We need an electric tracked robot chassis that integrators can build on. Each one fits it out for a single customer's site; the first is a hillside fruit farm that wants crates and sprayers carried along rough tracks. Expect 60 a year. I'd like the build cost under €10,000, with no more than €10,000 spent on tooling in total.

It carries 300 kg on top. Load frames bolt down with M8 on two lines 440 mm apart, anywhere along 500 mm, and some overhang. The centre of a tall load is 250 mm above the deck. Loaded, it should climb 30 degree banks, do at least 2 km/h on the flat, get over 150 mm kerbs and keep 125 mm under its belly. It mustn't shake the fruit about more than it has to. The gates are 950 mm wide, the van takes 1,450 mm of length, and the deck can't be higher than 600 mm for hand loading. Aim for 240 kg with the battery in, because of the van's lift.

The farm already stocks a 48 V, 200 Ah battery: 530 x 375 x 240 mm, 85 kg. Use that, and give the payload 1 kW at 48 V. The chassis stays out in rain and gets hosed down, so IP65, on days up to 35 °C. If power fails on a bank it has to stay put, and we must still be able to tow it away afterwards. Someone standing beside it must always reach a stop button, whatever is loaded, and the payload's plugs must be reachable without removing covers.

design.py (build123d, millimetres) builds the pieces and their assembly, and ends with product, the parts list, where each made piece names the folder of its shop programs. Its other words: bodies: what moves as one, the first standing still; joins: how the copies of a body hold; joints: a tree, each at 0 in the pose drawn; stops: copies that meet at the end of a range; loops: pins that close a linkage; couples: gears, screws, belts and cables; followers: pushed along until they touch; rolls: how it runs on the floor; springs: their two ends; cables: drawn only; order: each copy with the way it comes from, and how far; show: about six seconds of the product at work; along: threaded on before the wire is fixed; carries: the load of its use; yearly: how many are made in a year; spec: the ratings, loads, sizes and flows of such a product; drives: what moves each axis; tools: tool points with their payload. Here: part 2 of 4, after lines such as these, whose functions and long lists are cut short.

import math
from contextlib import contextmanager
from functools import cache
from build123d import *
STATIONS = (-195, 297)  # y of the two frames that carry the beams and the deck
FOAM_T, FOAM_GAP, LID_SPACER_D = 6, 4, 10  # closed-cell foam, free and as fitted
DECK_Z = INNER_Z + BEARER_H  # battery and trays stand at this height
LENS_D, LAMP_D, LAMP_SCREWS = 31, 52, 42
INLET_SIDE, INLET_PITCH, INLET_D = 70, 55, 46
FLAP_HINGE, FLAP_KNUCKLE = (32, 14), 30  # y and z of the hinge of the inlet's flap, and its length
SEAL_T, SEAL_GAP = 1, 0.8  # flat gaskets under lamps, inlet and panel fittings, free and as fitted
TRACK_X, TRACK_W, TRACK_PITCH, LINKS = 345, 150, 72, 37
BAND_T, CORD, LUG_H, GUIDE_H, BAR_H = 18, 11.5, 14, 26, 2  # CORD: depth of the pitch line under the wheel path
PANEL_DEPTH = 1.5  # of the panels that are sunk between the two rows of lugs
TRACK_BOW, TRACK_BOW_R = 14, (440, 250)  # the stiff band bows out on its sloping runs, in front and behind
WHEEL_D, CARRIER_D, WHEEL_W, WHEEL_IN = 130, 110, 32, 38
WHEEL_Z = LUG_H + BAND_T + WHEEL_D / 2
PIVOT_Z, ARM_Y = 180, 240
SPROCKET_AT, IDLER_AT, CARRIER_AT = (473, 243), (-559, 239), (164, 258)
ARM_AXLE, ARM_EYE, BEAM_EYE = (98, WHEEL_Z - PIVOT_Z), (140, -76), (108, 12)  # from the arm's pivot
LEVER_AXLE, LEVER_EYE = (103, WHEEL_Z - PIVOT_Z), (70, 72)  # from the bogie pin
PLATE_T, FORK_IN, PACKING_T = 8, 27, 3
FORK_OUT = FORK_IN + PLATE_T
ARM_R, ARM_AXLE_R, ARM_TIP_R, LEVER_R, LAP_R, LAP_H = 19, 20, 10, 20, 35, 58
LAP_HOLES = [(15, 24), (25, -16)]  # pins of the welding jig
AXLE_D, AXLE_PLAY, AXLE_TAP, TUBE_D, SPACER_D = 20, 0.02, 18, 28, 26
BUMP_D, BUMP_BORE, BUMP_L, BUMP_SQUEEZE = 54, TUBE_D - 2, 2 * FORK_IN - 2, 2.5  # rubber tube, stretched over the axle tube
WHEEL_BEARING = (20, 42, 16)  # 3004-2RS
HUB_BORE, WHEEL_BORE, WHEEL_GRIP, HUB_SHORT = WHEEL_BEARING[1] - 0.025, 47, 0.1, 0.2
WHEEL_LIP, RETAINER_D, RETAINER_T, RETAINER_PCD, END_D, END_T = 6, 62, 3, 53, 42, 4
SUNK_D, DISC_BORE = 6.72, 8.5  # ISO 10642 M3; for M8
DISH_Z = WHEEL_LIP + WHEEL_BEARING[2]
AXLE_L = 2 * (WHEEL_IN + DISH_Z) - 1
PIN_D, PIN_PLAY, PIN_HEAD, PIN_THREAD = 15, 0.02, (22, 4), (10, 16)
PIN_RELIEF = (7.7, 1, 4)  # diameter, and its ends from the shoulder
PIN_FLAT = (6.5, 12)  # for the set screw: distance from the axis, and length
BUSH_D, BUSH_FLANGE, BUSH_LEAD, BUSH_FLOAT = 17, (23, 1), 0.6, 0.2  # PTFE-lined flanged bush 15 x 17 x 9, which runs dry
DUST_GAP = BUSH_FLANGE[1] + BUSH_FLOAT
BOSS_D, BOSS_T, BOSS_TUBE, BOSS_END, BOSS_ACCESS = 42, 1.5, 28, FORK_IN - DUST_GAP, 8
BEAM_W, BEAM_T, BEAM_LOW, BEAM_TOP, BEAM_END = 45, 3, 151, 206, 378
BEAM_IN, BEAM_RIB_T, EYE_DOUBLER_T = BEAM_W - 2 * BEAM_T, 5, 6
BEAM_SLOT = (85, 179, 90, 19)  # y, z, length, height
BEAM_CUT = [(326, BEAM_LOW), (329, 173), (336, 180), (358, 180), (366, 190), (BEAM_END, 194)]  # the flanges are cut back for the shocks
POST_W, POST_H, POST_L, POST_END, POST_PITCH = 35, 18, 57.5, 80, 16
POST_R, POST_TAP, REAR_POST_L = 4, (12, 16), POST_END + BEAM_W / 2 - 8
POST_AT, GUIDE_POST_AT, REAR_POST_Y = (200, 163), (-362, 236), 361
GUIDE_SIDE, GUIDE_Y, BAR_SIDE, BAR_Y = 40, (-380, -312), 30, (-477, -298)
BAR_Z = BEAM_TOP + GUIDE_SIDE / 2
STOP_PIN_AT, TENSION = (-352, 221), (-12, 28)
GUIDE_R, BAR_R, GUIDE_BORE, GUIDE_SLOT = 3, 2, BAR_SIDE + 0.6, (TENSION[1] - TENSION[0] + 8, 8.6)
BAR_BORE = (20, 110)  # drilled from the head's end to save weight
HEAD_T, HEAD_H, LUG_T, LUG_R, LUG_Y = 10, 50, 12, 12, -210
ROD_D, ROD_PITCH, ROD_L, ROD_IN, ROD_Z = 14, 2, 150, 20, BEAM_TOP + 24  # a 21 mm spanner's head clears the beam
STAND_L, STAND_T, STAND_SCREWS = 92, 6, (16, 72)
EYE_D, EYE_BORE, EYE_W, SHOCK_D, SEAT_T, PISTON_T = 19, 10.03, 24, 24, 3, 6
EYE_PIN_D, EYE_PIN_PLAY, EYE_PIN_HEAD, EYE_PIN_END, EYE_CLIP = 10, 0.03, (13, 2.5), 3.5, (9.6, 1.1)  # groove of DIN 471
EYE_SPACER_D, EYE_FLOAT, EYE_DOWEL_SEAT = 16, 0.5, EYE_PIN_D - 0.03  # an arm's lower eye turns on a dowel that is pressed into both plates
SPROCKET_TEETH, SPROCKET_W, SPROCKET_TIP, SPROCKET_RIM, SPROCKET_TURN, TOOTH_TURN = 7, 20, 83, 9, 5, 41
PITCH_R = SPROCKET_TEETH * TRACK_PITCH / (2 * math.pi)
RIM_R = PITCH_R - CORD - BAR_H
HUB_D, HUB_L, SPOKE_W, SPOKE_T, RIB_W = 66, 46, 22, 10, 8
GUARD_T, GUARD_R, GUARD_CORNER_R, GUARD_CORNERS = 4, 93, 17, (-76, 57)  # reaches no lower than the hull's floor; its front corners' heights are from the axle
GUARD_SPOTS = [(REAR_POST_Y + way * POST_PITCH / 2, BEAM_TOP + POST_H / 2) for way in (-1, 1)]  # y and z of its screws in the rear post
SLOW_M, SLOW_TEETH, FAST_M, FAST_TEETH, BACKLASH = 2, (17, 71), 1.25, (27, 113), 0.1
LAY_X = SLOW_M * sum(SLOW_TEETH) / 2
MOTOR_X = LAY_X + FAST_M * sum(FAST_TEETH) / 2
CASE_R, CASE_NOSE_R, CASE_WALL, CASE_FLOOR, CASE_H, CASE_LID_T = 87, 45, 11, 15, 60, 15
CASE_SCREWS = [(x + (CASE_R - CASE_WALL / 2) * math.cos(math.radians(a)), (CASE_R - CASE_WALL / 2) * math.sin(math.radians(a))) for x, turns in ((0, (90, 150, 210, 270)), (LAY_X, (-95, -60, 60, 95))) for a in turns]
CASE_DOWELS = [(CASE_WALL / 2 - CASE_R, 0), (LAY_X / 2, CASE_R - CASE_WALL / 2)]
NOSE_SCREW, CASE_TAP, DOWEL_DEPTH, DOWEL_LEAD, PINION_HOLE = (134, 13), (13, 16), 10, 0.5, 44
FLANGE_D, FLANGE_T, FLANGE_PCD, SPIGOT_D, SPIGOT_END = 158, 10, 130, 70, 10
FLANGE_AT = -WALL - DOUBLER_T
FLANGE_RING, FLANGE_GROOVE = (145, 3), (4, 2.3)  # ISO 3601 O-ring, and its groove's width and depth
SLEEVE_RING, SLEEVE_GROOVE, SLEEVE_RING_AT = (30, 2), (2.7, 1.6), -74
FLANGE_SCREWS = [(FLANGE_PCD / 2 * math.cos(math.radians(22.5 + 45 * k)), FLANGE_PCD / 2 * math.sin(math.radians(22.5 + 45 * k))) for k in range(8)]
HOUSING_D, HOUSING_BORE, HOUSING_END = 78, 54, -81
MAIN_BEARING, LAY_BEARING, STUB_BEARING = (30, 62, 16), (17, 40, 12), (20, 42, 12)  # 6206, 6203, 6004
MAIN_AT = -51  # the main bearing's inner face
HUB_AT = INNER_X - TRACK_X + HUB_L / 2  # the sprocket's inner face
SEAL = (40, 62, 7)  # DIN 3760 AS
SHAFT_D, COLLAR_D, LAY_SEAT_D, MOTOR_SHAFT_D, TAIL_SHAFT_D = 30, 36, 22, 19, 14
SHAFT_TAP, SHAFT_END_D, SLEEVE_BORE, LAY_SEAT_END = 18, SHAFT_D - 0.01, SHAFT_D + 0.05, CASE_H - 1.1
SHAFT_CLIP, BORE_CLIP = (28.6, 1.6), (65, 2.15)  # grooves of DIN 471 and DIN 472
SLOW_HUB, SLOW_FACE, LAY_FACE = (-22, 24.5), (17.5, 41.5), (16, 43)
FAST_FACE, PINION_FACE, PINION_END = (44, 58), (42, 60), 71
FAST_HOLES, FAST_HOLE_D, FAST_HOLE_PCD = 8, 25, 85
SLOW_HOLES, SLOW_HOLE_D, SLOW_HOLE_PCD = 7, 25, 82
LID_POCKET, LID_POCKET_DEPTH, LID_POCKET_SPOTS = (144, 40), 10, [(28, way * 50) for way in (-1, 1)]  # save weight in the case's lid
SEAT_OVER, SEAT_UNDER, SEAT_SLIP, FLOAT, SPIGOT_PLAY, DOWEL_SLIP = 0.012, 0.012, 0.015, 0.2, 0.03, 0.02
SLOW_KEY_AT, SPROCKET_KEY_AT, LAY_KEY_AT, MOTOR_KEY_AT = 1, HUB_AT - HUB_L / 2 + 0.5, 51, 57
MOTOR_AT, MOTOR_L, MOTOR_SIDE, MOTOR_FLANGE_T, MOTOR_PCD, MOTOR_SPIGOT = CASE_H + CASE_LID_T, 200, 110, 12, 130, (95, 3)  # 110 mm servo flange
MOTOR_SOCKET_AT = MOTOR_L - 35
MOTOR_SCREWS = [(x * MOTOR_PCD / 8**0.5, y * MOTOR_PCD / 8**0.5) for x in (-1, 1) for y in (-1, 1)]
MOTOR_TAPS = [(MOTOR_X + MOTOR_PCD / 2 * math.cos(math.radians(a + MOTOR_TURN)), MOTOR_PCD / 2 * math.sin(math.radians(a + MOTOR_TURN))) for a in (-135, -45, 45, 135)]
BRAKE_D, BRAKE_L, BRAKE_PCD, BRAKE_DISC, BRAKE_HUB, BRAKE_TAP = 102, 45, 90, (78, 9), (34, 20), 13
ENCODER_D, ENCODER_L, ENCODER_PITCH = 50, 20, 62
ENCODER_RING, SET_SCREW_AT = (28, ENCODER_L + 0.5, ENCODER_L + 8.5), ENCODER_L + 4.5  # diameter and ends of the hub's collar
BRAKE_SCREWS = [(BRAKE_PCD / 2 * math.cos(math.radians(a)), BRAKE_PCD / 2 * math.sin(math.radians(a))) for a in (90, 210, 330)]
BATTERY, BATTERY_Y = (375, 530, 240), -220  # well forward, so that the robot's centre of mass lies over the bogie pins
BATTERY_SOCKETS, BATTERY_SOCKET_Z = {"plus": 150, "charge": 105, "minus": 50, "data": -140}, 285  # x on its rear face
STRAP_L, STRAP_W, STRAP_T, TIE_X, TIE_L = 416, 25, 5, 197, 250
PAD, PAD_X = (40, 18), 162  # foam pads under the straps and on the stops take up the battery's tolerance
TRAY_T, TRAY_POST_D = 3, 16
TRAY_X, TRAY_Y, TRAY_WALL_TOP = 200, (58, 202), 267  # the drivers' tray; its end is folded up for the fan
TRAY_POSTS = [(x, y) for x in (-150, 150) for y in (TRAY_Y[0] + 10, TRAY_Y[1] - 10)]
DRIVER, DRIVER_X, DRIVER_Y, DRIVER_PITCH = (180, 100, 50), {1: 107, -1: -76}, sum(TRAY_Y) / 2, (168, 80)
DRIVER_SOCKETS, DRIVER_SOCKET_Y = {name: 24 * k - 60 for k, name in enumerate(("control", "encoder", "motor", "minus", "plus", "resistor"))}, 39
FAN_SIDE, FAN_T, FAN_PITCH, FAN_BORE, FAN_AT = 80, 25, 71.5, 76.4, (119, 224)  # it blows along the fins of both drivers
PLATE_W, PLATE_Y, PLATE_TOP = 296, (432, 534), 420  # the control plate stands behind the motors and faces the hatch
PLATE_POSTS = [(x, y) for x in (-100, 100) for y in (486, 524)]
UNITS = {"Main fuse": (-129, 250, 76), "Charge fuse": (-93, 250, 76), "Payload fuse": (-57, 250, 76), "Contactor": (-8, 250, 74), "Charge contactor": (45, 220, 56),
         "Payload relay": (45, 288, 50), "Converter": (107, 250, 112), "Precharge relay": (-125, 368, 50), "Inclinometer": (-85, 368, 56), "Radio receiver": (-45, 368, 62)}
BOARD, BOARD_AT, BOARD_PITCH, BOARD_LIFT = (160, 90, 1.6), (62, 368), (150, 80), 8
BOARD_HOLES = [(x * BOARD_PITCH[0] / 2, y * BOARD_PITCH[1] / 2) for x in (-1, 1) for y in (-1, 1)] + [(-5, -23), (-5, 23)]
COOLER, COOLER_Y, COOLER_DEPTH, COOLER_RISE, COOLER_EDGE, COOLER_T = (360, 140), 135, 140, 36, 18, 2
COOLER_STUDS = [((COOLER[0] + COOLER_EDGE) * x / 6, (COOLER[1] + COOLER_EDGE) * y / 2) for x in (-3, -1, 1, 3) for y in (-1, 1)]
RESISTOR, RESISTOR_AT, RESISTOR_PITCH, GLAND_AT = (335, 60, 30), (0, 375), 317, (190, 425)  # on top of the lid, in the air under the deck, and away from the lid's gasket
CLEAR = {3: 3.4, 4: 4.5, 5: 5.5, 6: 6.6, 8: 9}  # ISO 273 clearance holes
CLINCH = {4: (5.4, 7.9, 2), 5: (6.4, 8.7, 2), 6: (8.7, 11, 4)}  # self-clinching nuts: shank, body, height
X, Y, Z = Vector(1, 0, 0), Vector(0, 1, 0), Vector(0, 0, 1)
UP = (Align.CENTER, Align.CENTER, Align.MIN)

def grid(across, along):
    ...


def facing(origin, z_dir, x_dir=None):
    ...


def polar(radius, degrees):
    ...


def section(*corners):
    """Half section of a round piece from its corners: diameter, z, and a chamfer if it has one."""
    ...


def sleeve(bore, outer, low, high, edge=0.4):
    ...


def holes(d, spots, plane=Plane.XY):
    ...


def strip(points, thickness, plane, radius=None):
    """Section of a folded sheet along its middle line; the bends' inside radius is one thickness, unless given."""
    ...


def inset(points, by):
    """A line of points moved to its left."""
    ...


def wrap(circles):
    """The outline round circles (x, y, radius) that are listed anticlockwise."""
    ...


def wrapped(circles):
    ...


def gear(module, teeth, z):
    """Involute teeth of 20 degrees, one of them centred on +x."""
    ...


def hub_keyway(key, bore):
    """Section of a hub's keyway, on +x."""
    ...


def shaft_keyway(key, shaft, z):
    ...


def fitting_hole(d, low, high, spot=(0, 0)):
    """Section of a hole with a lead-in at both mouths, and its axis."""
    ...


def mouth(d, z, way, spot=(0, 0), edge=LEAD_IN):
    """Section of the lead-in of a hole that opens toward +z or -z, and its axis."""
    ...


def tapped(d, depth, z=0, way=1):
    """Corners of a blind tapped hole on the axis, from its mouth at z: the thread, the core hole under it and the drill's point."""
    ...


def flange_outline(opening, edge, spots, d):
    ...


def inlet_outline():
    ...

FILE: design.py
def make_inlet_gasket():
    with BuildPart() as gasket:
        extrude(inlet_outline(), SEAL_T)
        Hole(INLET_D / 2 + 0.5)
    return gasket.part


# ---- Battery straps and trays

def make_battery_strap():
    with BuildPart() as strap:
        with BuildSketch():
            RectangleRounded(STRAP_L, STRAP_W, 6)
            with GridLocations(2 * TIE_X, 0, 2, 1):
                Circle(CLEAR[6] / 2, mode=Mode.SUBTRACT)
        extrude(amount=STRAP_T)
    return strap.part


def make_battery_pad():
    with BuildPart() as pad:
        Box(*PAD, FOAM_T, align=UP)
    return pad.part


CONTROL_PLANE = Plane((0, PLATE_Y[0] + TRAY_T, 0), x_dir=(-1, 0, 0), z_dir=(0, 1, 0))
UNIT_SPOTS = [(x, z + way * pitch / 2) for x, z, pitch in UNITS.values() for way in (-1, 1)]
BOARD_SPOTS = [(BOARD_AT[0] + x, BOARD_AT[1] + y) for x, y in BOARD_HOLES]
DRIVER_SPOTS = [(middle + x, DRIVER_Y + y) for middle in DRIVER_X.values() for x, y in grid(*DRIVER_PITCH)]
FAN_PLANE = Plane.YZ.offset(TRAY_T - TRAY_X)
FAN_SPOTS = [(FAN_AT[0] + y, FAN_AT[1] + z) for y, z in grid(FAN_PITCH, FAN_PITCH)]


def make_driver_tray():
    x, z = TRAY_T / 2 - TRAY_X, DECK_Z + TRAY_T / 2
    with BuildPart() as tray:
        extrude(strip([(x, TRAY_WALL_TOP), (x, z), (TRAY_X, z)], TRAY_T, Plane.XZ.offset(-TRAY_Y[0])), TRAY_Y[1] - TRAY_Y[0], (0, 1, 0))
        extrude(holes(CLEAR[6], TRAY_POSTS, Plane.XY.offset(DECK_Z)) + holes(CLINCH[4][0], DRIVER_SPOTS, Plane.XY.offset(DECK_Z)), TRAY_T, mode=Mode.SUBTRACT)
        extrude(holes(CLINCH[4][0], FAN_SPOTS, FAN_PLANE) + holes(FAN_BORE, [FAN_AT], FAN_PLANE), -TRAY_T, mode=Mode.SUBTRACT)
    return tray.part


def make_control_plate():
    y, z = PLATE_Y[0] + TRAY_T / 2, DECK_Z + TRAY_T / 2
    with BuildPart() as plate:
        extrude(strip([(y, PLATE_TOP), (y, z), (PLATE_Y[1], z)], TRAY_T, Plane.YZ), PLATE_W / 2, both=True)
        extrude(holes(CLEAR[6], PLATE_POSTS, Plane.XY.offset(DECK_Z)), TRAY_T, mode=Mode.SUBTRACT)
        extrude(holes(CLINCH[4][0], UNIT_SPOTS, CONTROL_PLANE) + holes(4.2, BOARD_SPOTS, CONTROL_PLANE), -TRAY_T, mode=Mode.SUBTRACT)
    return plate.part


def make_controller_board():
    with BuildPart() as board:
        with BuildSketch():
            Rectangle(*BOARD[:2])
            with Locations(*BOARD_HOLES):
                Circle(3.2 / 2, mode=Mode.SUBTRACT)
        extrude(amount=BOARD[2])
    return board.part


# ---- Side beam and what is welded to it

BEAM_PIVOTS = [(y, PIVOT_Z) for y in (-ARM_Y, 0, ARM_Y)]
BEAM_EYES = [(way * (ARM_Y + BEAM_EYE[0]), PIVOT_Z + BEAM_EYE[1]) for way in (-1, 1)]
STAND_SPOTS = [(x, CARRIER_AT[0] + y) for x, y in grid(*STAND_SCREWS)]


def make_side_beam():
    """A channel with its back up; the flanges are cut back at the ends for the shocks."""
    x, z = (BEAM_W - BEAM_T) / 2, BEAM_TOP - BEAM_T / 2
    with BuildPart() as beam:
        extrude(strip([(-x, BEAM_LOW), (-x, z), (x, z), (x, BEAM_LOW)], BEAM_T, Plane.XZ), BEAM_END, both=True)
        with BuildSketch(Plane.YZ):
            with Locations(BEAM_SLOT[:2]):
                SlotOverall(*BEAM_SLOT[2:])
            Polygon((BEAM_END, BEAM_LOW), *reversed(BEAM_CUT), align=None)
            mirror(about=Plane.YZ)
        extrude(amount=BEAM_W, both=True, mode=Mode.SUBTRACT)
        extrude(holes(BOSS_TUBE, BEAM_PIVOTS, Plane.YZ) + holes(EYE_PIN_D, BEAM_EYES, Plane.YZ), BEAM_W, both=True, mode=Mode.SUBTRACT)
        extrude(holes(CLINCH[6][0], STAND_SPOTS), BEAM_TOP, mode=Mode.SUBTRACT)
    return beam.part


def make_beam_floor():
    """Its holes lead to the bosses' set screws, and drain the box."""
    with BuildPart() as floor:
        Box(BEAM_IN, 2 * BEAM_CUT[0][0], BEAM_T, align=UP)
        with Locations(*[(0, y) for y, _ in BEAM_PIVOTS]):
            Hole(BOSS_ACCESS / 2)
    return floor.part


def make_beam_rib():
    with BuildPart() as rib:
        with BuildSketch() as sketch:
            Rectangle(BEAM_IN, BEAM_TOP - BEAM_LOW - 2 * BEAM_T, align=(Align.CENTER, Align.MIN))
            chamfer(sketch.vertices().group_by(Axis.Y)[-1], BEAM_T + 2)  # clears the bends, and lets water pass
        extrude(amount=BEAM_RIB_T)
    return rib.part


def make_eye_doubler():
    """Lies inside a flange; it bears the shock's pin, and leads the idler's load past the cut-back."""
    start, top, low = STATIONS[1] + BEAM_RIB_T, BEAM_TOP - 2 * BEAM_T, BEAM_LOW + BEAM_T
    with BuildPart() as doubler:
        with BuildSketch():
            Polygon((start, top), (start, low + 22), (start + 12, low), (BEAM_CUT[0][0], low), *BEAM_CUT[1:-1], (BEAM_CUT[-2][0], top), align=None)
            with Locations(BEAM_EYES[1]):
                Circle(EYE_PIN_D / 2, mode=Mode.SUBTRACT)
        extrude(amount=EYE_DOUBLER_T)
    return doubler.part


def make_pivot_boss():
    """Passes through both flanges; its collar lies on the outer one."""
    d, collar = BOSS_TUBE - 0.1, BEAM_W / 2
    outside = [(d, -BOSS_END, 0.5), (d, collar), (BOSS_D, collar), (BOSS_D, collar + BOSS_T), (d, collar + BOSS_T), (d, BOSS_END, 0.5)]
    with BuildPart() as boss:
        revolve(section((PIN_D, -BOSS_END, 0.5), *outside, (PIN_D, BOSS_END, 0.5)), Axis.Z)
        extrude(holes(6, [(0, 0)], Plane.XZ), d, mode=Mode.SUBTRACT)  # M6, from below
    return boss.part


def guard_post(length):
    """Takes a side guard on two M6 screws; z = 0 is its outer end."""
    with BuildPart() as post:
        with BuildSketch():
            RectangleRounded(POST_W, POST_H, POST_R)
        extrude(amount=-length)
        with GridLocations(POST_PITCH, 0, 2, 1):
            Hole(6 / 2, POST_TAP[0])  # M6
            Hole(5 / 2, POST_TAP[1])
    return post.part


def make_guard_post():
    return guard_post(POST_L)


def make_rear_post():
    return guard_post(REAR_POST_L)


def make_tensioner_guide():
    """Along y, about the bar's axis; the slot limits the bar's travel."""
    with BuildPart() as guide:
        with BuildSketch(Plane.XZ.offset(-GUIDE_Y[1])):
            RectangleRounded(GUIDE_SIDE, GUIDE_SIDE, GUIDE_R)
            Rectangle(GUIDE_BORE, GUIDE_BORE, mode=Mode.SUBTRACT)
        extrude(amount=GUIDE_Y[1] - GUIDE_Y[0])
        with BuildSketch(Plane.YZ):
            with Locations((STOP_PIN_AT[0] + sum(TENSION) / 2, STOP_PIN_AT[1] - BAR_Z)):
                SlotOverall(*GUIDE_SLOT)
        extrude(amount=GUIDE_SIDE, both=True, mode=Mode.SUBTRACT)
    return guide.part


def make_tensioner_lug():
    """As wide as the beam at its foot."""
    with BuildPart() as lug:
        with BuildSketch():
            add(wrapped([(0, 0, LUG_R), *[(way * (BEAM_W / 2 - 2), BEAM_TOP + 2 - ROD_Z, 2) for way in (-1, 1)]]))
            Circle(ROD_D / 2 + 0.5, mode=Mode.SUBTRACT)
        extrude(amount=LUG_T)
    return lug.part


def make_tensioner_bar():
    with BuildPart() as bar:
        with BuildSketch(Plane.XZ.offset(-BAR_Y[1])):
            RectangleRounded(BAR_SIDE, BAR_SIDE, BAR_R)
        extrude(amount=BAR_Y[1] - BAR_Y[0])
        with Locations(Plane((0, BAR_Y[0], 0), z_dir=(0, -1, 0))):
            Hole(BAR_BORE[0] / 2, BAR_BORE[1])
        with Locations(Plane((0, BAR_Y[1], ROD_Z - BAR_Z), z_dir=(0, 1, 0))):
            Hole(ROD_D / 2, ROD_IN + 3)  # M14
            Hole(12 / 2, ROD_IN + 8)
        extrude(holes(8, [(STOP_PIN_AT[0], STOP_PIN_AT[1] - BAR_Z)], Plane.YZ), BAR_SIDE, both=True, mode=Mode.SUBTRACT)
    return bar.part


def make_tensioner_head():
    with BuildPart() as head:
        with BuildSketch():
            RectangleRounded(2 * FORK_OUT, HEAD_H, 2)
        extrude(amount=HEAD_T)
    return head.part


def cheek_plate(foot, half):
    """Carries an axle at the origin, and is welded on along an edge whose middle is foot."""
    with BuildPart() as plate:
        with BuildSketch():
            Circle(ARM_R)
            corners = []
            for way in (-1, 1):
                corner = Vector(foot[0], foot[1] + way * half)
                turn = math.degrees(math.atan2(corner.Y, corner.X) + way * math.acos(ARM_R / corner.length))
                corners += [polar(ARM_R, turn), corner][::-way]
            Polygon((0, 0), *corners, align=None)
        extrude(amount=PLATE_T)
        revolve(*fitting_hole(AXLE_D, 0, PLATE_T), mode=Mode.SUBTRACT)
    return plate.part


def make_idler_cheek():
    return cheek_plate((BAR_Y[0] - HEAD_T - IDLER_AT[0], BAR_Z - IDLER_AT[1]), HEAD_H / 2 - 4)


def make_carrier_cheek():
    return cheek_plate((CARRIER_AT[1] - BEAM_TOP - STAND_T, 0), 27)


def make_carrier_base():
    with BuildPart() as base:
        with BuildSketch():
            RectangleRounded(2 * FORK_OUT, STAND_L, 4)
            with GridLocations(*STAND_SCREWS, 2, 2):
                Circle(CLEAR[6] / 2, mode=Mode.SUBTRACT)
        extrude(amount=STAND_T)
    return base.part


# ---- Arms and bogie levers: the pivot at the origin, the wheel toward +x

def make_arm_plate():
    """Its tip clears the track's guide teeth even when the run to the sprocket is pulled straight."""
    low, high = [(ARM_AXLE[0], ARM_AXLE[1] + way * ARM_AXLE_R) for way in (-1, 1)]
    with BuildPart() as arm:
        with BuildSketch():
            with BuildLine():
                FilletPolyline((-ARM_R, 0), (-ARM_R, -50), (82, low[1]), low, radius=9)
                Line(low, high)
                FilletPolyline(high, (76, high[1]), (ARM_R, -29), (ARM_R, 0), radius=9)
                ThreePointArc((ARM_R, 0), (0, ARM_R), (-ARM_R, 0))
            make_face()
            add(wrapped([(*ARM_AXLE, ARM_AXLE_R), (*ARM_EYE, ARM_TIP_R)]))
        extrude(amount=PLATE_T)
        for d, spot in ((BUSH_D, (0, 0)), (AXLE_D, ARM_AXLE), (EYE_DOWEL_SEAT, ARM_EYE)):
            revolve(*fitting_hole(d, 0, PLATE_T, spot), mode=Mode.SUBTRACT)
    return arm.part


def lever_outline():
    with BuildSketch() as sketch:
        add(wrapped([(*LEVER_AXLE, LEVER_R), (*LEVER_EYE, 11.5), (14, 2, 10)]))
        Circle(LEVER_R)
        with BuildSketch(mode=Mode.SUBTRACT) as window:
            Polygon((44, 14), (45, -6), (94, -60), (69, 42), align=None)
            fillet(window.vertices(), 6)
    return sketch.sketch


def lap_outline():
    with BuildSketch() as sketch:
        Circle(LAP_R)
        Rectangle(2 * LAP_R, LAP_H, mode=Mode.INTERSECT)
        fillet(sketch.vertices().filter_by(lambda v: abs(v.Y) > 1), 8)
        with Locations(*LAP_HOLES):
            Circle(2, mode=Mode.SUBTRACT)
    return sketch.sketch


def packing_outline():
    """The part of the lap that clears the rear lever's eye."""
    with BuildSketch() as sketch:
        add(lap_outline())
        Circle(LEVER_R + 2, mode=Mode.SUBTRACT)
        with Locations((6, 0)):
            Rectangle(2 * LAP_R, 2 * LAP_R, align=(Align.MAX, Align.CENTER), mode=Mode.SUBTRACT)
    return sketch.sketch


def make_rear_lever():
    with BuildPart() as lever:
        extrude(lever_outline(), PLATE_T)
        for d, spot in ((BUSH_D, (0, 0)), (AXLE_D, LEVER_AXLE), (EYE_PIN_D, LEVER_EYE)):
            revolve(*fitting_hole(d, 0, PLATE_T, spot), mode=Mode.SUBTRACT)
    return lever.part


def make_front_lever():
    """Stops short of the pin, which it reaches through its lap."""
    with BuildPart() as lever:
        extrude(lever_outline(), PLATE_T)
        extrude(packing_outline(), PLATE_T)
        Hole(LEVER_R + 2)
        for d, spot in ((AXLE_D, LEVER_AXLE), (EYE_PIN_D, LEVER_EYE)):
            revolve(*fitting_hole(d, 0, PLATE_T, spot), mode=Mode.SUBTRACT)
        with Locations(*LAP_HOLES):
            Hole(2)
    return lever.part


def make_lever_packing():
    with BuildPart() as packing:
        extrude(packing_outline(), PACKING_T)
    return packing.part


def make_lever_lap():
    with BuildPart() as lap:
        extrude(lap_outline(), PLATE_T)
        revolve(*fitting_hole(BUSH_D, 0, PLATE_T), mode=Mode.SUBTRACT)
    return lap.part


LAP_OUT = FORK_OUT + PACKING_T + PLATE_T
ARM_GRIP, BOGIE_GRIP = 2 * (FORK_OUT + DUST_GAP), 2 * (LAP_OUT + DUST_GAP)


def pivot_pin(grip):
    """Slides through its boss, whose set screw bears on its flat; the nut seats on its shoulder and leaves the arm free."""
    d, (head, high), (thread, length), (relief, start, end) = PIN_D - PIN_PLAY, PIN_HEAD, PIN_THREAD, PIN_RELIEF
    with BuildPart() as pin:
        revolve(section((0, high), (head, high, 0.8), (head, 0), (d, 0), (d, -grip, 0.6), (thread, -grip), (thread, -grip - start), (relief, -grip - start), (relief, -grip - end), (thread, -grip - end), (thread, -grip - length, 1.2), (0, -grip - length)), Axis.Z)
        with Locations((0, -PIN_FLAT[0], -grip / 2)):
            Box(PIN_D, PIN_D, PIN_FLAT[1], align=(Align.CENTER, Align.MAX, Align.CENTER), mode=Mode.SUBTRACT)
    return pin.part


def make_arm_pin():
    return pivot_pin(ARM_GRIP)


def make_bogie_pin():
    return pivot_pin(BOGIE_GRIP)


def eye_pin(grip):
    """A shock's eye turns on it; a circlip holds it."""
    d, (head, high), (groove, width), clip = EYE_PIN_D - EYE_PIN_PLAY, EYE_PIN_HEAD, EYE_CLIP, -grip - EYE_FLOAT
    with BuildPart() as pin:
        revolve(section((0, high), (head, high, 0.5), (head, 0), (d, 0), (d, clip), (groove, clip), (groove, clip - width), (d, clip - width), (d, clip - EYE_PIN_END, 0.8), (0, clip - EYE_PIN_END)), Axis.Z)
    return pin.part


def make_lever_eye_pin():
    return eye_pin(2 * FORK_OUT)


def make_beam_eye_pin():
    return eye_pin(BEAM_W)


EYE_SPACER_L = FORK_IN - EYE_W / 2 - EYE_FLOAT


def make_eye_spacer():
    """Keeps a shock's eye in the middle of a fork, and the dirt off its lining."""
    with BuildPart() as spacer:
        revolve(sleeve(EYE_PIN_D + 0.1, EYE_SPACER_D, 0, EYE_SPACER_L), Axis.Z)
    return spacer.part


# ---- Wheel stations: the end screws clamp bearings, spacers, plates and tube on one plain axle

def make_axle():
    d, half = AXLE_D - AXLE_PLAY, AXLE_L / 2
    with BuildPart() as axle:
        revolve(section((d, -half, 0.8), (d, half, 0.8), *tapped(8, AXLE_TAP, half, -1), *tapped(8, AXLE_TAP, -half, 1)[::-1]), Axis.Z)
    return axle.part


def make_axle_tube():
    with BuildPart() as tube:
        revolve(sleeve(AXLE_D + 0.25, TUBE_D, -FORK_IN, FORK_IN), Axis.Z)
    return tube.part


def make_bump_sleeve():
    """Meets the beam's floor when the bogie has rocked fully"""
    with BuildPart() as bump:
        Cylinder(BUMP_D / 2, BUMP_L)
        Hole(BUMP_BORE / 2)
    return bump.part


def make_wheel_spacer():
    with BuildPart() as spacer:
        revolve(sleeve(AXLE_D + 0.25, SPACER_D, 0, WHEEL_IN + WHEEL_LIP - FORK_OUT), Axis.Z)
    return spacer.part


WHEEL_SCREWS = [tuple(polar(RETAINER_PCD / 2, 45 + 90 * k))[:2] for k in range(4)]


def wheel(d, dish, floor):
    recess = RETAINER_D + 0.5  # for the hub's flange
    with BuildPart() as disc:
        revolve(section((recess, 0), (d, 0, 1.5), (d, WHEEL_W, 1.5), (dish, WHEEL_W), (floor, DISH_Z), (WHEEL_BORE, DISH_Z), (WHEEL_BORE, WHEEL_LIP, 0.5), (recess, WHEEL_LIP)), Axis.Z)
        with Locations(*WHEEL_SCREWS):
            Hole(CLEAR[3] / 2)
    return disc.part


def make_road_wheel():
    return wheel(WHEEL_D, 102, 84)


def make_carrier_wheel():
    return wheel(CARRIER_D, 82, 68)


def make_wheel_hub():
    """Its sleeve is a little short, so that the retainer clamps the bearing and the nylon."""
    lip, d, end = WHEEL_BEARING[1] - 6, WHEEL_BORE + WHEEL_GRIP, DISH_Z - HUB_SHORT
    with BuildPart() as hub:
        revolve(section((lip, 0), (RETAINER_D, 0, 0.5), (RETAINER_D, WHEEL_LIP), (d, WHEEL_LIP), (d, end, 0.8), (HUB_BORE, end, 0.5), (HUB_BORE, WHEEL_LIP), (lip, WHEEL_LIP)), Axis.Z)
        with Locations(*WHEEL_SCREWS):
            Hole(3 / 2)  # M3
    return hub.part


def make_bearing_retainer():
    with BuildPart() as ring:
        with BuildSketch():
            Circle(RETAINER_D / 2)
            Circle(WHEEL_BEARING[1] / 2 - 3, mode=Mode.SUBTRACT)
        extrude(amount=RETAINER_T)
        with Locations(*[(x, y, RETAINER_T) for x, y in WHEEL_SCREWS]):
            CounterSinkHole(CLEAR[3] / 2, SUNK_D / 2, counter_sink_angle=90)
    return ring.part


def make_end_disc():
    neck = RETAINER_T + 1
    with BuildPart() as disc:
        revolve(section((DISC_BORE, 0), (SPACER_D, 0, 0.3), (SPACER_D, neck), (END_D, neck), (END_D, neck + END_T, 0.8), (DISC_BORE, neck + END_T)), Axis.Z)
    return disc.part


# ---- Sprocket and track drive

def sprocket_blank(stock=0):
    """The casting, parted at z = 0, with stock on the hub's faces."""
    with BuildPart() as blank:
        with BuildSketch():
            Circle(RIM_R)
            with PolarLocations(0, SPROCKET_TEETH, TOOTH_TURN):
                Polygon((RIM_R - 4, -16), (SPROCKET_TIP - 3, -9), (SPROCKET_TIP, -5), (SPROCKET_TIP, 5), (SPROCKET_TIP - 3, 9), (RIM_R - 4, 16), align=None)
        extrude(amount=SPROCKET_W / 2, taper=2)
        extrude(holes(2 * (RIM_R - SPROCKET_RIM), [(0, 0)], Plane.XY.offset(SPROCKET_W / 2)), -SPROCKET_W / 2, taper=2, mode=Mode.SUBTRACT)
        web, rib = SPOKE_T / 2, SPROCKET_W / 2 - 1.5
        flank = [(SPOKE_W / 2, 0), (SPOKE_W / 2 - 0.5, web), (RIB_W / 2, web), (RIB_W / 2 - 0.4, rib)]
        for plane in (Plane.XZ, Plane.YZ):
            with BuildSketch(plane) as spoke:
                Polygon(*flank, *[(-x, z) for x, z in reversed(flank)], align=None)
                fillet(spoke.vertices().filter_by(lambda v: v.Y == web and abs(v.X) == RIB_W / 2), 2.5)
            extrude(amount=RIM_R - SPROCKET_RIM / 2, both=True)
        with BuildSketch():
            Circle(HUB_D / 2 + 0.8)
        extrude(amount=HUB_L / 2 + stock, taper=2)
        mirror(about=Plane.XY)
    return blank.part

def make_sprocket():
    with BuildPart() as sprocket:
        add(sprocket_blank())
        revolve(section((0, -HUB_L / 2), (SHAFT_D + 1.6, -HUB_L / 2), (SHAFT_D, 0.8 - HUB_L / 2), (SHAFT_D, HUB_L / 2 - 0.8), (SHAFT_D + 1.6, HUB_L / 2), (0, HUB_L / 2)), Axis.Z, mode=Mode.SUBTRACT)
        extrude(hub_keyway("shaft", SHAFT_D), HUB_L, both=True, mode=Mode.SUBTRACT)
    return sprocket.part


def make_sprocket_disc():
    with BuildPart() as disc:
        revolve(section((DISC_BORE, 0), (END_D, 0), (END_D, 5, 0.8), (DISC_BORE, 5)), Axis.Z)
    return disc.part


def make_sprocket_guard():
    """A flat plate with the sprocket's axle at the origin, and the rear post toward -x."""
    front = REAR_POST_Y - SPROCKET_AT[0]
    low, high = [(front, z, GUARD_CORNER_R) for z in GUARD_CORNERS]
    with BuildPart() as guard:
        with BuildSketch():
            add(wrapped([low, (0, 0, GUARD_R), high]))
            add(holes(CLEAR[6], [(y - SPROCKET_AT[0], z - SPROCKET_AT[1]) for y, z in GUARD_SPOTS]), mode=Mode.SUBTRACT)
        extrude(amount=GUARD_T)
    return guard.part


def make_seal_sleeve():
    with BuildPart() as ring:
        revolve(sleeve(SLEEVE_BORE, SEAL[0], HUB_AT, MAIN_AT - MAIN_BEARING[2], 1), Axis.Z)
        with Locations((0, 0, SLEEVE_RING_AT)):
            Cylinder(SHAFT_D / 2 + SLEEVE_GROOVE[1], SLEEVE_GROOVE[0], mode=Mode.SUBTRACT)
    return ring.part


def housing_section():
    seat, clip, flange = MAIN_BEARING[1] - SEAT_UNDER, MAIN_AT - MAIN_BEARING[2], FLANGE_AT - FLANGE_T
    outside = [(HOUSING_D, HOUSING_END, 1), (HOUSING_D, flange, 3), (FLANGE_D, flange, 1), (FLANGE_D, FLANGE_AT, 0.5), (SPIGOT_D - SPIGOT_PLAY, FLANGE_AT), (SPIGOT_D - SPIGOT_PLAY, SPIGOT_END, 1)]
    inside = [(HOUSING_BORE, SPIGOT_END, 0.5), (HOUSING_BORE, MAIN_AT), (seat, MAIN_AT), (seat, clip), (BORE_CLIP[0], clip), (BORE_CLIP[0], clip - BORE_CLIP[1]), (seat, clip - BORE_CLIP[1]), (seat, HOUSING_END, 0.8)]
    return section(*outside, *inside)


def make_bearing_housing():
    with BuildPart() as housing:
        revolve(housing_section(), Axis.Z)
        with BuildSketch(Plane.XY.offset(FLANGE_AT)):
            Circle(FLANGE_RING[0] / 2 + FLANGE_GROOVE[0])
            Circle(FLANGE_RING[0] / 2, mode=Mode.SUBTRACT)
        extrude(amount=-FLANGE_GROOVE[1], mode=Mode.SUBTRACT)
        with Locations(*FLANGE_SCREWS):
            Hole(CLEAR[8] / 2)
    return housing.part


SHAFT_END = HUB_AT - HUB_L + 1


def make_output_shaft():
    clip, stub, d = SLOW_HUB[1], STUB_BEARING[0] + SEAT_OVER, SHAFT_D + SEAT_OVER
    seat = MAIN_AT - MAIN_BEARING[2]  # the bearing slides up to here
    outline = [(SHAFT_END_D, SHAFT_END, 1), (SHAFT_END_D, seat), (d, seat), (d, MAIN_AT), (COLLAR_D, MAIN_AT, 0.5), (COLLAR_D, SLOW_HUB[0], 0.5), (d, SLOW_HUB[0])]
    outline += [(d, clip), (SHAFT_CLIP[0], clip), (SHAFT_CLIP[0], clip + SHAFT_CLIP[1]), (d, clip + SHAFT_CLIP[1]), (d, clip + 4.5, 0.8)]
    outline += [(25, clip + 4.5), (25, CASE_H, 0.3), (stub, CASE_H), (stub, CASE_H + STUB_BEARING[2] - 0.5, 0.8), (0, CASE_H + STUB_BEARING[2] - 0.5)]
    with BuildPart() as shaft:
        revolve(section(*outline, *tapped(8, SHAFT_TAP, SHAFT_END)[::-1]), Axis.Z)
        for z in (SLOW_KEY_AT, SPROCKET_KEY_AT):
            extrude(shaft_keyway("shaft", SHAFT_D, z), SHAFT_D, mode=Mode.SUBTRACT)
    return shaft.part


def tip_d(module, teeth):
    return module * (teeth + 2)


def slow_wheel_blank():
    d, (low, high) = tip_d(SLOW_M, SLOW_TEETH[1]), SLOW_FACE
    return section((SHAFT_D, SLOW_HUB[0], 0.8), (46, SLOW_HUB[0], 0.8), (46, low), (d, low), (d, high), (d - 22, high), (d - 30, SLOW_HUB[1]), (SHAFT_D, SLOW_HUB[1], 0.5))


def fast_wheel_blank():
    d, (low, high) = tip_d(FAST_M, FAST_TEETH[1]), FAST_FACE
    return section((LAY_SEAT_D, LAY_FACE[1], 0.5), (28, LAY_FACE[1]), (30, low), (d, low), (d, high), (31, high), (31, CASE_H - 1), (LAY_SEAT_D, CASE_H - 1, 0.3))


def pinion_blank():
    d, (low, high) = tip_d(FAST_M, FAST_TEETH[0]), PINION_FACE
    return section((MOTOR_SHAFT_D, low, 0.5), (d, low), (d, high), (30, high), (30, PINION_END, 0.5), (MOTOR_SHAFT_D, PINION_END, 0.5))


def lay_shaft_blank():
    d, (low, high), journal, width = tip_d(SLOW_M, SLOW_TEETH[0]), LAY_FACE, LAY_BEARING[0] + SEAT_OVER, LAY_BEARING[2]
    start, end = CASE_FLOOR - width + 0.5, CASE_H + width - 0.5
    return section((0, start), (journal, start, 0.8), (journal, CASE_FLOOR), (23, CASE_FLOOR), (23, low), (d, low), (d, high), (LAY_SEAT_D, high), (LAY_SEAT_D, LAY_SEAT_END, 0.3), (journal, LAY_SEAT_END), (journal, end, 0.8), (0, end))


def gear_wheel(blank, module, teeth, key, bore):
    with BuildPart() as wheel:
        revolve(blank, Axis.Z)
        extrude(gear(module, teeth, -CASE_H), 3 * CASE_H, (0, 0, 1), mode=Mode.INTERSECT)
        extrude(hub_keyway(key, bore), 2 * CASE_H, both=True, mode=Mode.SUBTRACT)
    return wheel.part


def make_slow_wheel():
    with BuildPart() as wheel:
        add(gear_wheel(slow_wheel_blank(), SLOW_M, SLOW_TEETH[1], "shaft", SHAFT_D))
        with PolarLocations(SLOW_HOLE_PCD / 2, SLOW_HOLES):
            Hole(SLOW_HOLE_D / 2)
    return wheel.part


def make_fast_wheel():
    with BuildPart() as wheel:
        add(gear_wheel(fast_wheel_blank(), FAST_M, FAST_TEETH[1], "gear", LAY_SEAT_D))
        extrude(Rot(0, 0, 180) * hub_keyway("gear", LAY_SEAT_D), 2 * CASE_H, both=True, mode=Mode.SUBTRACT)
        with PolarLocations(FAST_HOLE_PCD / 2, FAST_HOLES):
            Hole(FAST_HOLE_D / 2)
    return wheel.part


def make_motor_pinion():
    return gear_wheel(pinion_blank(), FAST_M, FAST_TEETH[0], "gear", MOTOR_SHAFT_D)


def make_lay_shaft():
    with BuildPart() as shaft:
        revolve(lay_shaft_blank(), Axis.Z)
        extrude(gear(SLOW_M, SLOW_TEETH[0], 0), 2 * CASE_H, (0, 0, 1), mode=Mode.INTERSECT)
        for turn in (0, 180):
            extrude(Rot(0, 0, turn) * shaft_keyway("gear", LAY_SEAT_D, LAY_KEY_AT), LAY_SEAT_D, mode=Mode.SUBTRACT)
    return shaft.part


def case_outline(less=0):
    slope = (CASE_R - CASE_NOSE_R) / (MOTOR_X - LAY_X)
    nose = max(CASE_NOSE_R - less, 1)  # further in, the nose draws back along its flanks
    return wrapped([(0, 0, CASE_R - less), (LAY_X, 0, CASE_R - less), (LAY_X + (CASE_R - less - nose) / slope, 0, nose), (LAY_X, 0, CASE_R - less)])


def case_lid_outline():
    return wrapped([(0, 0, CASE_R), (LAY_X, 0, CASE_R), *[(x, y, 10) for x, y in MOTOR_TAPS[:3]], (LAY_X, 0, CASE_R)])


SEAT_RELIEF = (8, 0.8)  # a bearing's pocket is this much narrower and deeper under the inner ring


def make_gear_case():
    with BuildPart() as case:
        extrude(case_outline(), CASE_H)
        extrude(Pos(0, 0, CASE_FLOOR) * case_outline(CASE_WALL), CASE_H, mode=Mode.SUBTRACT)
        Hole(SPIGOT_D / 2)
        with Locations((LAY_X, 0, CASE_FLOOR)):
            Hole((LAY_BEARING[1] - SEAT_UNDER) / 2, LAY_BEARING[2])
            Hole((LAY_BEARING[1] - SEAT_RELIEF[0]) / 2)  # the press's anvil backs inner ring and lay shaft through it; the sealed bearing and the hull's wall close it
        with Locations(*FLANGE_SCREWS):
            Hole(8 / 2)  # M8
        with Locations(NOSE_SCREW):
            Hole(5 / 2)  # M5
        with Locations(*[(x, y, CASE_H) for x, y in CASE_SCREWS]):
            Hole(5 / 2, CASE_TAP[0])  # M5
            Hole(4.2 / 2, CASE_TAP[1])
        with Locations(*[(x, y, CASE_H) for x, y in CASE_DOWELS]):
            Hole(5 / 2, DOWEL_DEPTH)
        for lead in (mouth(SPIGOT_D, 0, -1), mouth(LAY_BEARING[1] - SEAT_UNDER, CASE_FLOOR, 1, (LAY_X, 0)), *[mouth(5, CASE_H, 1, spot, DOWEL_LEAD) for spot in CASE_DOWELS]):
            revolve(*lead, mode=Mode.SUBTRACT)
    return case.part


def make_case_lid():
    """z = 0 lies on the case; the motor bolts to its back."""
    with BuildPart() as lid:
        extrude(case_lid_outline(), CASE_LID_T)
        for x, (_, d, width) in ((0, STUB_BEARING), (LAY_X, LAY_BEARING)):
            extrude(holes(d + SEAT_SLIP, [(x, 0)]), width + FLOAT, mode=Mode.SUBTRACT)
            revolve(*mouth(d + SEAT_SLIP, 0, -1, (x, 0)), mode=Mode.SUBTRACT)
            extrude(holes(d - SEAT_RELIEF[0], [(x, 0)]), width + SEAT_RELIEF[1], mode=Mode.SUBTRACT)
        with BuildSketch():
            with Locations(*LID_POCKET_SPOTS):
                SlotOverall(*LID_POCKET)
        extrude(amount=LID_POCKET_DEPTH, mode=Mode.SUBTRACT)
        with Locations((MOTOR_X, 0, CASE_LID_T)):
            CounterBoreHole(PINION_HOLE / 2, MOTOR_SPIGOT[0] / 2, MOTOR_SPIGOT[1] + 0.5)
        revolve(*mouth(MOTOR_SPIGOT[0], CASE_LID_T, 1, (MOTOR_X, 0)), mode=Mode.SUBTRACT)
        with Locations(*MOTOR_TAPS):
            Hole(8 / 2)  # M8
        with Locations(*CASE_SCREWS):
            Hole(CLEAR[5] / 2)
        extrude(holes(5 + DOWEL_SLIP, CASE_DOWELS), DOWEL_DEPTH, mode=Mode.SUBTRACT)
        for spot in CASE_DOWELS:
            revolve(*mouth(5 + DOWEL_SLIP, 0, -1, spot, DOWEL_LEAD), mode=Mode.SUBTRACT)
    return lid.part


# ---- Bought: track and shocks

END_WHEEL_Y = ARM_Y + ARM_AXLE[0]


def bowed(first, second, radius):
    """The circle on which the band bows out between two wheels."""
    a, b = Vector(first[:2]), Vector(second[:2])
    centre = (a + b) / 2 + (b - a).normalized().cross(Z) * ((first[2] + second[2]) / 2 + TRACK_BOW - radius)
    return centre.X, centre.Y, radius


def track_path(depth):
    """The line that lies so deep under the wheel path, anticlockwise from the sprocket."""
    sprocket, carrier, idler = (*SPROCKET_AT, PITCH_R - CORD), (*CARRIER_AT, CARRIER_D / 2), (*IDLER_AT, WHEEL_D / 2)
    front, rear = [(way * END_WHEEL_Y, WHEEL_Z, WHEEL_D / 2) for way in (-1, 1)]
    circles = [sprocket, carrier, idler, bowed(idler, front, TRACK_BOW_R[0]), front, rear, bowed(rear, sprocket, TRACK_BOW_R[1])]
    return wrap([(y, z, r + depth) for y, z, r in circles])


def track_spots(shift):
    """A place on the wheel path for each link, shift pitches from its sprocket pocket: x along the run, z outward."""
    edges = track_path(CORD)
    total, first = sum(e.length for e in edges), edges[0].position_at(0) - Vector(SPROCKET_AT)
    start = PITCH_R * math.radians(SPROCKET_TURN + TOOTH_TURN - math.degrees(math.atan2(first.Y, first.X)))
    spots = []
    for link in range(LINKS):
        run = (start + (link + shift) * total / LINKS) % total
        for edge in edges:
            if run <= edge.length:
                break
            run -= edge.length
        point, way = edge.position_at(run / edge.length), edge.tangent_at(run / edge.length)
        out = Vector(0, way.Y, -way.X)
        spots.append(Plane(Vector(0, point.X, point.Y) - out * CORD, x_dir=(0, way.X, way.Y), z_dir=out).location)
    return spots


def frustum(*levels):
    """Lofted through rectangles: half length, from and to across, z."""
    return Solid.make_loft([Wire.make_polygon([(-x, a, z), (x, a, z), (x, b, z), (-x, b, z)]) for x, a, b, z in levels], ruled=True)


def make_track():
    lug_top = [(0, 11), (12, 11), (14, 19), (26, 20), (26, 29), (14, 31), (10, 52), (2, 70), (-12, 70), (-12, 60), (-3, 52), (0, 30)]
    with BuildPart() as lug:
        for z, grow in ((BAND_T - 6, 4.5), (BAND_T + LUG_H, 0)):
            with BuildSketch(Plane.XY.offset(z)):
                ring = inset([lug_top[-1], *lug_top, lug_top[0]], -grow)[1:-1]
                Polygon(*[(p.X + 5, p.Y) for p in ring], align=None)
        loft(ruled=True)
        for fan in (-1, 0, 1):  # three fine ribs on the lug's end
            ends = [Plane((fan * spread, y, z)) * Face(Wire.make_rect(1.2, 1.6)) for spread, y, z in ((7, 73, BAND_T + 0.5), (4, 70.2, BAND_T + LUG_H - 1))]
            loft(ends, ruled=True)
    guide = frustum((15, 13, 35, 1), (8, 20, 29, -GUIDE_H))
    bar = frustum((12, -17, 17, 1), (10, -17, 17, -BAR_H))
    pocket = frustum((23, -12, 12, -5), (13, -12, 12, BAND_T - 3))
    panel = frustum((20, -12, 12, BAND_T - 5.5), (22, -12, 12, BAND_T + 1))
    with BuildPart() as track:
        with BuildSketch(Plane.YZ):
            add(Face(Wire(track_path(BAND_T))))
            add(Face(Wire(track_path(-0.3))), mode=Mode.SUBTRACT)  # the wheels press into the rubber
        extrude(amount=TRACK_W / 2, both=True)
        chamfer(track.faces().filter_by(Axis.X).edges(), 2)
        with Locations(*track_spots(0)):
            add(panel, mode=Mode.SUBTRACT)
        with BuildSketch(Plane.YZ):  # the floors of the sunk panels follow the band
            add(Face(Wire(track_path(BAND_T - PANEL_DEPTH))))
            add(Face(Wire(track_path(BAND_T / 2))), mode=Mode.SUBTRACT)
        extrude(amount=15, both=True)
        with Locations(*track_spots(0.5)):
            add([bar, guide, guide.mirror(Plane.XZ), lug.part.mirror(Plane.XZ)])
        with Locations(*track_spots(0)):
            add(lug.part)
            add(pocket, mode=Mode.SUBTRACT)
        split(bisect_by=Plane.XY)  # the lugs flatten on the floor
    return track.part


def eye_ring(z):
    with BuildSketch() as sketch:
        with Locations((0, z)):
            Circle(EYE_D / 2)
    return Plane.YZ * sketch.sketch


def piston_at(shock):
    return shock["end"] - 2 - shock["rebound"] - PISTON_T


def shock_body(shock):
    """Along z from its eye, with the preload collar; the piston meets the ends of its bore."""
    collar, end, top = shock["collar"], shock["end"], piston_at(shock) - shock["bump"]
    with BuildPart() as body:
        revolve(section((0, 7), (16, 7), (SHOCK_D, 13), (SHOCK_D, collar - 6), (shock["ring"], collar - 6, 1), (shock["ring"], collar), (SHOCK_D, collar), (SHOCK_D, end, 1), (10.1, end), (10.1, end - 2), (18.1, end - 2), (18.1, top), (0, top)), Axis.Z)
        with Locations((0, 0, collar - 5)):
            with PolarLocations(shock["ring"] / 2, 6, 30):
                Box(5, 5, 6, mode=Mode.SUBTRACT)  # for a hook spanner
        extrude(eye_ring(0), EYE_W / 2, both=True)
        extrude(holes(EYE_BORE, [(0, 0)], Plane.YZ), EYE_W, both=True, mode=Mode.SUBTRACT)
    return body.part


def shock_rod(shock):
    top, length = piston_at(shock), shock["length"]
    seat = length - shock["seat"]
    with BuildPart() as rod:
        revolve(section((0, top), (18, top), (18, top + PISTON_T), (10, top + PISTON_T), (10, seat), (shock["outer"], seat), (shock["outer"], seat + SEAT_T, 1), (16, seat + SEAT_T), (16, length - 7), (0, length - 7)), Axis.Z)
        extrude(eye_ring(length), EYE_W / 2, both=True)
        extrude(holes(EYE_BORE, [(0, length)], Plane.YZ), EYE_W, both=True, mode=Mode.SUBTRACT)
    return rod.part


def fitted_length(shock):
    return shock["length"] - shock["seat"] - shock["collar"]


def shock_spring(shock):
    """Wound past both seats, and ground flat there."""
    length, wire = fitted_length(shock), shock["wire"]
    pitch = length / (shock["coils"] + 1)
    path = Edge.make_helix(pitch, pitch, (shock["outer"] - wire) / 2)
    turn = Solid.sweep(Plane(path @ 0, z_dir=path % 0) * Face(Wire.make_circle(wire / 2)), Wire([path]), is_frenet=True)
    with BuildPart() as spring:
        with Locations(*[(0, 0, pitch * k) for k in range(math.ceil(shock["coils"]) + 1)]):
            add(turn)
        Box(2 * shock["outer"], 2 * shock["outer"], length, align=UP, mode=Mode.INTERSECT)
    return spring.part


# ---- Bought: motor, brake and encoder, along z from the motor's flange

def make_motor_stator():
    with BuildPart() as motor:
        with BuildSketch() as flange:
            Rectangle(MOTOR_SIDE, MOTOR_SIDE)
            chamfer(flange.vertices(), 5)
        extrude(amount=MOTOR_L)
        with Locations(*[(x * 1.12, y * 1.12, MOTOR_FLANGE_T) for x, y in MOTOR_SCREWS]):
            Cylinder(17, MOTOR_L, align=UP, mode=Mode.SUBTRACT)  # room for the flange's screws
        revolve(section((0, 0), (0, -MOTOR_SPIGOT[1]), (MOTOR_SPIGOT[0] - SPIGOT_PLAY, -MOTOR_SPIGOT[1], 0.5), (MOTOR_SPIGOT[0] - SPIGOT_PLAY, 0)), Axis.Z)
        with Locations((0, -MOTOR_SIDE / 2 - 8, MOTOR_SOCKET_AT)):
            Box(30, 16, 30)  # socket of the phase and Hall leads
        extrude(holes(CLEAR[8], MOTOR_SCREWS), MOTOR_FLANGE_T, mode=Mode.SUBTRACT)
        Hole(25.1 / 2)
        with Locations((0, 0, 25)):
            Cylinder(31, MOTOR_L - 50, align=UP, mode=Mode.SUBTRACT)
        with Locations(*[(x, y, MOTOR_L) for x, y in BRAKE_SCREWS]):
            Hole(5 / 2, BRAKE_TAP)  # M5
    return motor.part


def make_motor_rotor():
    nose, step, tail = PINION_FACE[0] + 0.5 - MOTOR_AT, MOTOR_L + BRAKE_HUB[1] + 4, MOTOR_L + BRAKE_L + ENCODER_RING[2]
    outline = [(MOTOR_SHAFT_D, nose, 0.8), (MOTOR_SHAFT_D, PINION_END - MOTOR_AT), (25, PINION_END - MOTOR_AT), (25, 25.1), (60, 25.1), (60, MOTOR_L - 25.1), (25, MOTOR_L - 25.1), (25, MOTOR_L)]
    outline += [(MOTOR_SHAFT_D, MOTOR_L), (MOTOR_SHAFT_D, step, 0.8), (TAIL_SHAFT_D, step), (TAIL_SHAFT_D, tail, 0.8), (0, tail)]
    with BuildPart() as rotor:
        revolve(section(*outline, *tapped(6, 16, nose)[::-1]), Axis.Z)
        for z in (MOTOR_KEY_AT - MOTOR_AT, MOTOR_L + BRAKE_HUB[1] / 2):
            extrude(shaft_keyway("gear", MOTOR_SHAFT_D, z), 10, mode=Mode.SUBTRACT)
    return rotor.part


def make_brake_body():
    """Coil body and armature plate on three sleeves; the disc lies between them and the motor's steel end shield."""
    way, face = BRAKE_HUB[0] + 1, BRAKE_DISC[1] + 0.1
    with BuildPart() as body:
        revolve(section((way, face), (BRAKE_D - 1, face), (BRAKE_D - 1, face + 7), (BRAKE_D, face + 7), (BRAKE_D, BRAKE_L, 1.3), (way, BRAKE_L)), Axis.Z)
        extrude(holes(9, BRAKE_SCREWS), face)
        with Locations(*BRAKE_SCREWS):
            Hole(CLEAR[5] / 2)
        with Locations((ENCODER_PITCH / 2, 0, BRAKE_L), (-ENCODER_PITCH / 2, 0, BRAKE_L)):
            Hole(4 / 2, 10)  # M4
    return body.part


def make_brake_disc():
    (hub, length), (d, thickness) = BRAKE_HUB, BRAKE_DISC
    with BuildPart() as disc:
        revolve(section((MOTOR_SHAFT_D, 0.1), (d, 0.1), (d, thickness), (hub, thickness), (hub, length), (MOTOR_SHAFT_D, length)), Axis.Z)
        extrude(hub_keyway("gear", MOTOR_SHAFT_D), BRAKE_L, both=True, mode=Mode.SUBTRACT)
    return disc.part


def make_encoder_body():
    with BuildPart() as body:
        with BuildSketch():
            SlotOverall(ENCODER_PITCH + 10, 14)
        extrude(amount=2)
        Cylinder(ENCODER_D / 2, ENCODER_L, align=UP)
        Hole(20.1 / 2)
        with GridLocations(ENCODER_PITCH, 0, 2, 1):
            Hole(CLEAR[4] / 2)
    return body.part


def make_encoder_hub():
    d, low, high = ENCODER_RING
    with BuildPart() as hub:
        revolve(section((TAIL_SHAFT_D, 0, 0.3), (20, 0), (20, low), (d, low), (d, high, 0.5), (TAIL_SHAFT_D, high)), Axis.Z)
        extrude(holes(4, [(0, SET_SCREW_AT)], Plane.YZ), d, mode=Mode.SUBTRACT)  # M4
    return hub.part


def ring(bore, outer, width, edge=0.3):
    with BuildPart() as part:
        revolve(sleeve(bore, outer, 0, width, edge), Axis.Z)
    return part.part


# ---- Bought: battery, electrics and fittings

def make_battery():
    with BuildPart() as pack:
        Box(*BATTERY, align=UP)
        fillet(pack.edges().filter_by(Axis.Z), 6)
        chamfer(pack.edges().group_by(Axis.Z)[-1], 2)
        with Locations(*[facing((x, BATTERY[1] / 2, BATTERY_SOCKET_Z - DECK_Z), Y) for x in BATTERY_SOCKETS.values()]):
            Cylinder(14, 12, align=UP)  # keyed plug sockets
        with Locations((0, 190, BATTERY[2]), (0, -190, BATTERY[2])):
            Box(130, 16, 38, align=UP)  # lifting handles
            Box(110, 16, 28, align=UP, mode=Mode.SUBTRACT)
    return pack.part


def footed(size, pitch, foot=3):
    """Sketch of a unit's foot, with two screw holes along y."""
    with BuildSketch() as sketch:
        RectangleRounded(size, pitch + 12, 4)
        with GridLocations(0, pitch, 1, 2):
            Circle(CLEAR[4] / 2, mode=Mode.SUBTRACT)
    return sketch.sketch


def make_fuse_holder():
    with BuildPart() as holder:
        extrude(footed(34, UNITS["Main fuse"][2]), 3)
        Box(34, 62, 30, align=UP)
        with GridLocations(0, 40, 1, 2):
            Cylinder(7, 42, align=UP)  # insulated studs
    return holder.part


def contactor(name, d, height, stud):
    with BuildPart() as can:
        extrude(footed(30, UNITS[name][2]), 3)
        Cylinder(d / 2, height, align=UP)
        with GridLocations(2 * stud, 0, 2, 1):
            Cylinder(stud / 2, height + stud, align=UP)  # insulated studs
    return can.part


def make_contactor():
    return contactor("Contactor", 58, 60, 14)


def make_charge_contactor():
    return contactor("Charge contactor", 40, 46, 10)


def make_converter():
    with BuildPart() as converter:
        extrude(footed(74, UNITS["Converter"][2]), 3)
        Box(74, 98, 32, align=UP)
        with Locations((0, 0, 32)):
            with GridLocations(9, 0, 7, 1):
                Box(5, 98, 14, mode=Mode.SUBTRACT)  # fins
    return converter.part


def module(name, width, height):
    """A closed case between two screw feet."""
    with BuildPart() as case:
        extrude(footed(width, UNITS[name][2]), 3)
        Box(width, UNITS[name][2] - 14, height, align=UP)
    return case.part


def make_motor_driver():
    length, width, height = DRIVER
    with BuildPart() as driver:
        with BuildSketch():
            RectangleRounded(length, width, 4)
            with GridLocations(*DRIVER_PITCH, 2, 2):
                Circle(CLEAR[4] / 2, mode=Mode.SUBTRACT)
        extrude(amount=3)
        Box(length - 26, width, height, align=UP)
        with Locations((0, FAN_AT[0] - DRIVER_Y, height)):
            with GridLocations(0, 10, 1, 7):
                Box(length, 6, 48, mode=Mode.SUBTRACT)  # fins
        with Locations(*[(x, DRIVER_SOCKET_Y, height) for x in DRIVER_SOCKETS.values()]):
            Box(16, 16, 8, align=UP)  # keyed sockets
    return driver.part


def make_cooler():
    """Hull air passes through its underside and outside air through its top; the two never meet. z = 0 is its flange's underside."""
    length, width = COOLER
    with BuildPart() as cooler:
        extrude(flange_outline(COOLER, COOLER_EDGE, COOLER_STUDS, CLEAR[4]), COOLER_T)
        with BuildSketch(Plane.XY.offset(-COOLER_DEPTH)):
            RectangleRounded(length, width, 4)
        extrude(amount=COOLER_DEPTH + COOLER_RISE)
        with Locations((length / 4, 0, COOLER_RISE), (length / 4, 0, -COOLER_DEPTH)):
            for d in (120, 90, 60):
                add(ring(d - 16, d, 8).moved(Pos(0, 0, -4)), mode=Mode.SUBTRACT)  # guards of the two fans
        with Locations((-length / 4, 0, COOLER_RISE), (-length / 4, 0, -COOLER_DEPTH)):
            with GridLocations(16, 0, 8, 1):
                Box(8, width - 30, 8, mode=Mode.SUBTRACT)  # outlets
    return cooler.part


def make_braking_resistor():
    length, width, height = RESISTOR
    with BuildPart() as resistor:
        Box(length, width, 2, align=UP)
        Box(length - 38, width, height, align=UP)
        with Locations((0, 0, height)):
            with GridLocations(0, 8, 1, 7):
                Box(length, 4, 6, mode=Mode.SUBTRACT)  # fins
        with GridLocations(RESISTOR_PITCH, 0, 2, 1):
            Hole(CLEAR[4] / 2)
    return resistor.part


def make_fan_frame():
    with BuildPart() as frame:
        with BuildSketch(Plane.XY, Plane.XY.offset(FAN_T - 4)):
            RectangleRounded(FAN_SIDE, FAN_SIDE, 3.5)
        extrude(amount=4)
        Cylinder(FAN_SIDE / 2 - 0.2, FAN_T, align=UP)
        Hole(FAN_BORE / 2)
        Cylinder(17.5, 3, align=UP)
        for turn in (0, 90):
            Box(FAN_BORE + 1, 4, 3, rotation=(0, 0, turn), align=UP)
        with GridLocations(FAN_PITCH, FAN_PITCH, 2, 2):
            Hole(4.3 / 2)
    return frame.part


def make_fan_rotor():
    with BuildPart() as rotor:
        with Locations((0, 0, 3)):
            Cylinder(17.5, FAN_T - 4, align=UP)
        with PolarLocations(26, 7):
            with Locations((0, 0, 14)):
                Box(19, 22, 1.2, rotation=(40, 0, 0))
    return rotor.part


def make_lamp_body():
    with BuildPart() as body:
        revolve(section((0, 0), (LAMP_D, 0), (LAMP_D, -30, 4), (0, -30)), Axis.Z)
        with GridLocations(LAMP_SCREWS, 0, 2, 1):
            Hole(3 / 2, 8)  # M3
    return body.part


def make_lamp_lens():
    with BuildPart() as lens:
        Cylinder(LENS_D / 2, 14, align=UP)
        fillet(lens.edges().sort_by(Axis.Z)[-1], 11)
    return lens.part


def make_charge_inlet():
    """With its ribbed flap, which hangs on a hinge above it; z = 0 is the back of its flange."""
    y, z = FLAP_HINGE
    with BuildPart() as inlet:
        extrude(inlet_outline(), 5)
        with BuildSketch(Plane.XY.offset(z)):
            Polygon((-23, 16), (23, 16), *[(way * FLAP_KNUCKLE / 2, y - back) for way, back in ((1, 4), (1, 0), (-1, 0), (-1, 4))], align=None)
        extrude(amount=5)
        with BuildSketch(Plane.YZ):
            with Locations((y, z)):
                Circle(5)
                Rectangle(6, z, align=(Align.CENTER, Align.MAX))
        extrude(amount=FLAP_KNUCKLE / 2, both=True)
        ribs = [corner for d in (50, 39, 28) for corner in ((d, 20), (d, 19), (d - 4, 19), (d - 4, 20))]
        revolve(section((0, -34), (INLET_D, -34, 2), (INLET_D, 0), (54, 0), (54, 10), (59, 10, 1), (59, 20, 1.5), *ribs, (0, 20)), Axis.Z)
        extrude(holes(3, [FLAP_HINGE], Plane.YZ), FLAP_KNUCKLE, both=True, mode=Mode.SUBTRACT)
    return inlet.part


def make_inlet_hinge_pin():
    half = FLAP_KNUCKLE / 2
    with BuildPart() as pin:
        revolve(section((0, -half - 1.5), (6, -half - 1.5, 0.8), (6, -half), (3, -half), (3, half), (6, half), (6, half + 1.5, 0.8), (0, half + 1.5)), Axis.Z)
    return pin.part


def panel_fitting(thread, length, *front):
    """A threaded barrel behind z = 0, and the corners of what stands in front of the panel."""
    with BuildPart() as fitting:
        revolve(section((0, -length), (thread, -length, 0.8), (thread, 0), *front), Axis.Z)
    return fitting.part


def make_camera():
    return panel_fitting(12, 26, (14, 0), (14, 2.5, 0.6), (6, 2.5), (5, 1), (0, 1))


def make_stop_body():
    return panel_fitting(22, 13, (29.5, 0), (29.5, 11, 1), (0, 11))


def make_stop_head():
    with BuildPart() as head:
        revolve(section((0, 11), (18, 11), (18, 20), (40, 20, 1.5), (40, 39, 7), (0, 39)), Axis.Z)
    return head.part
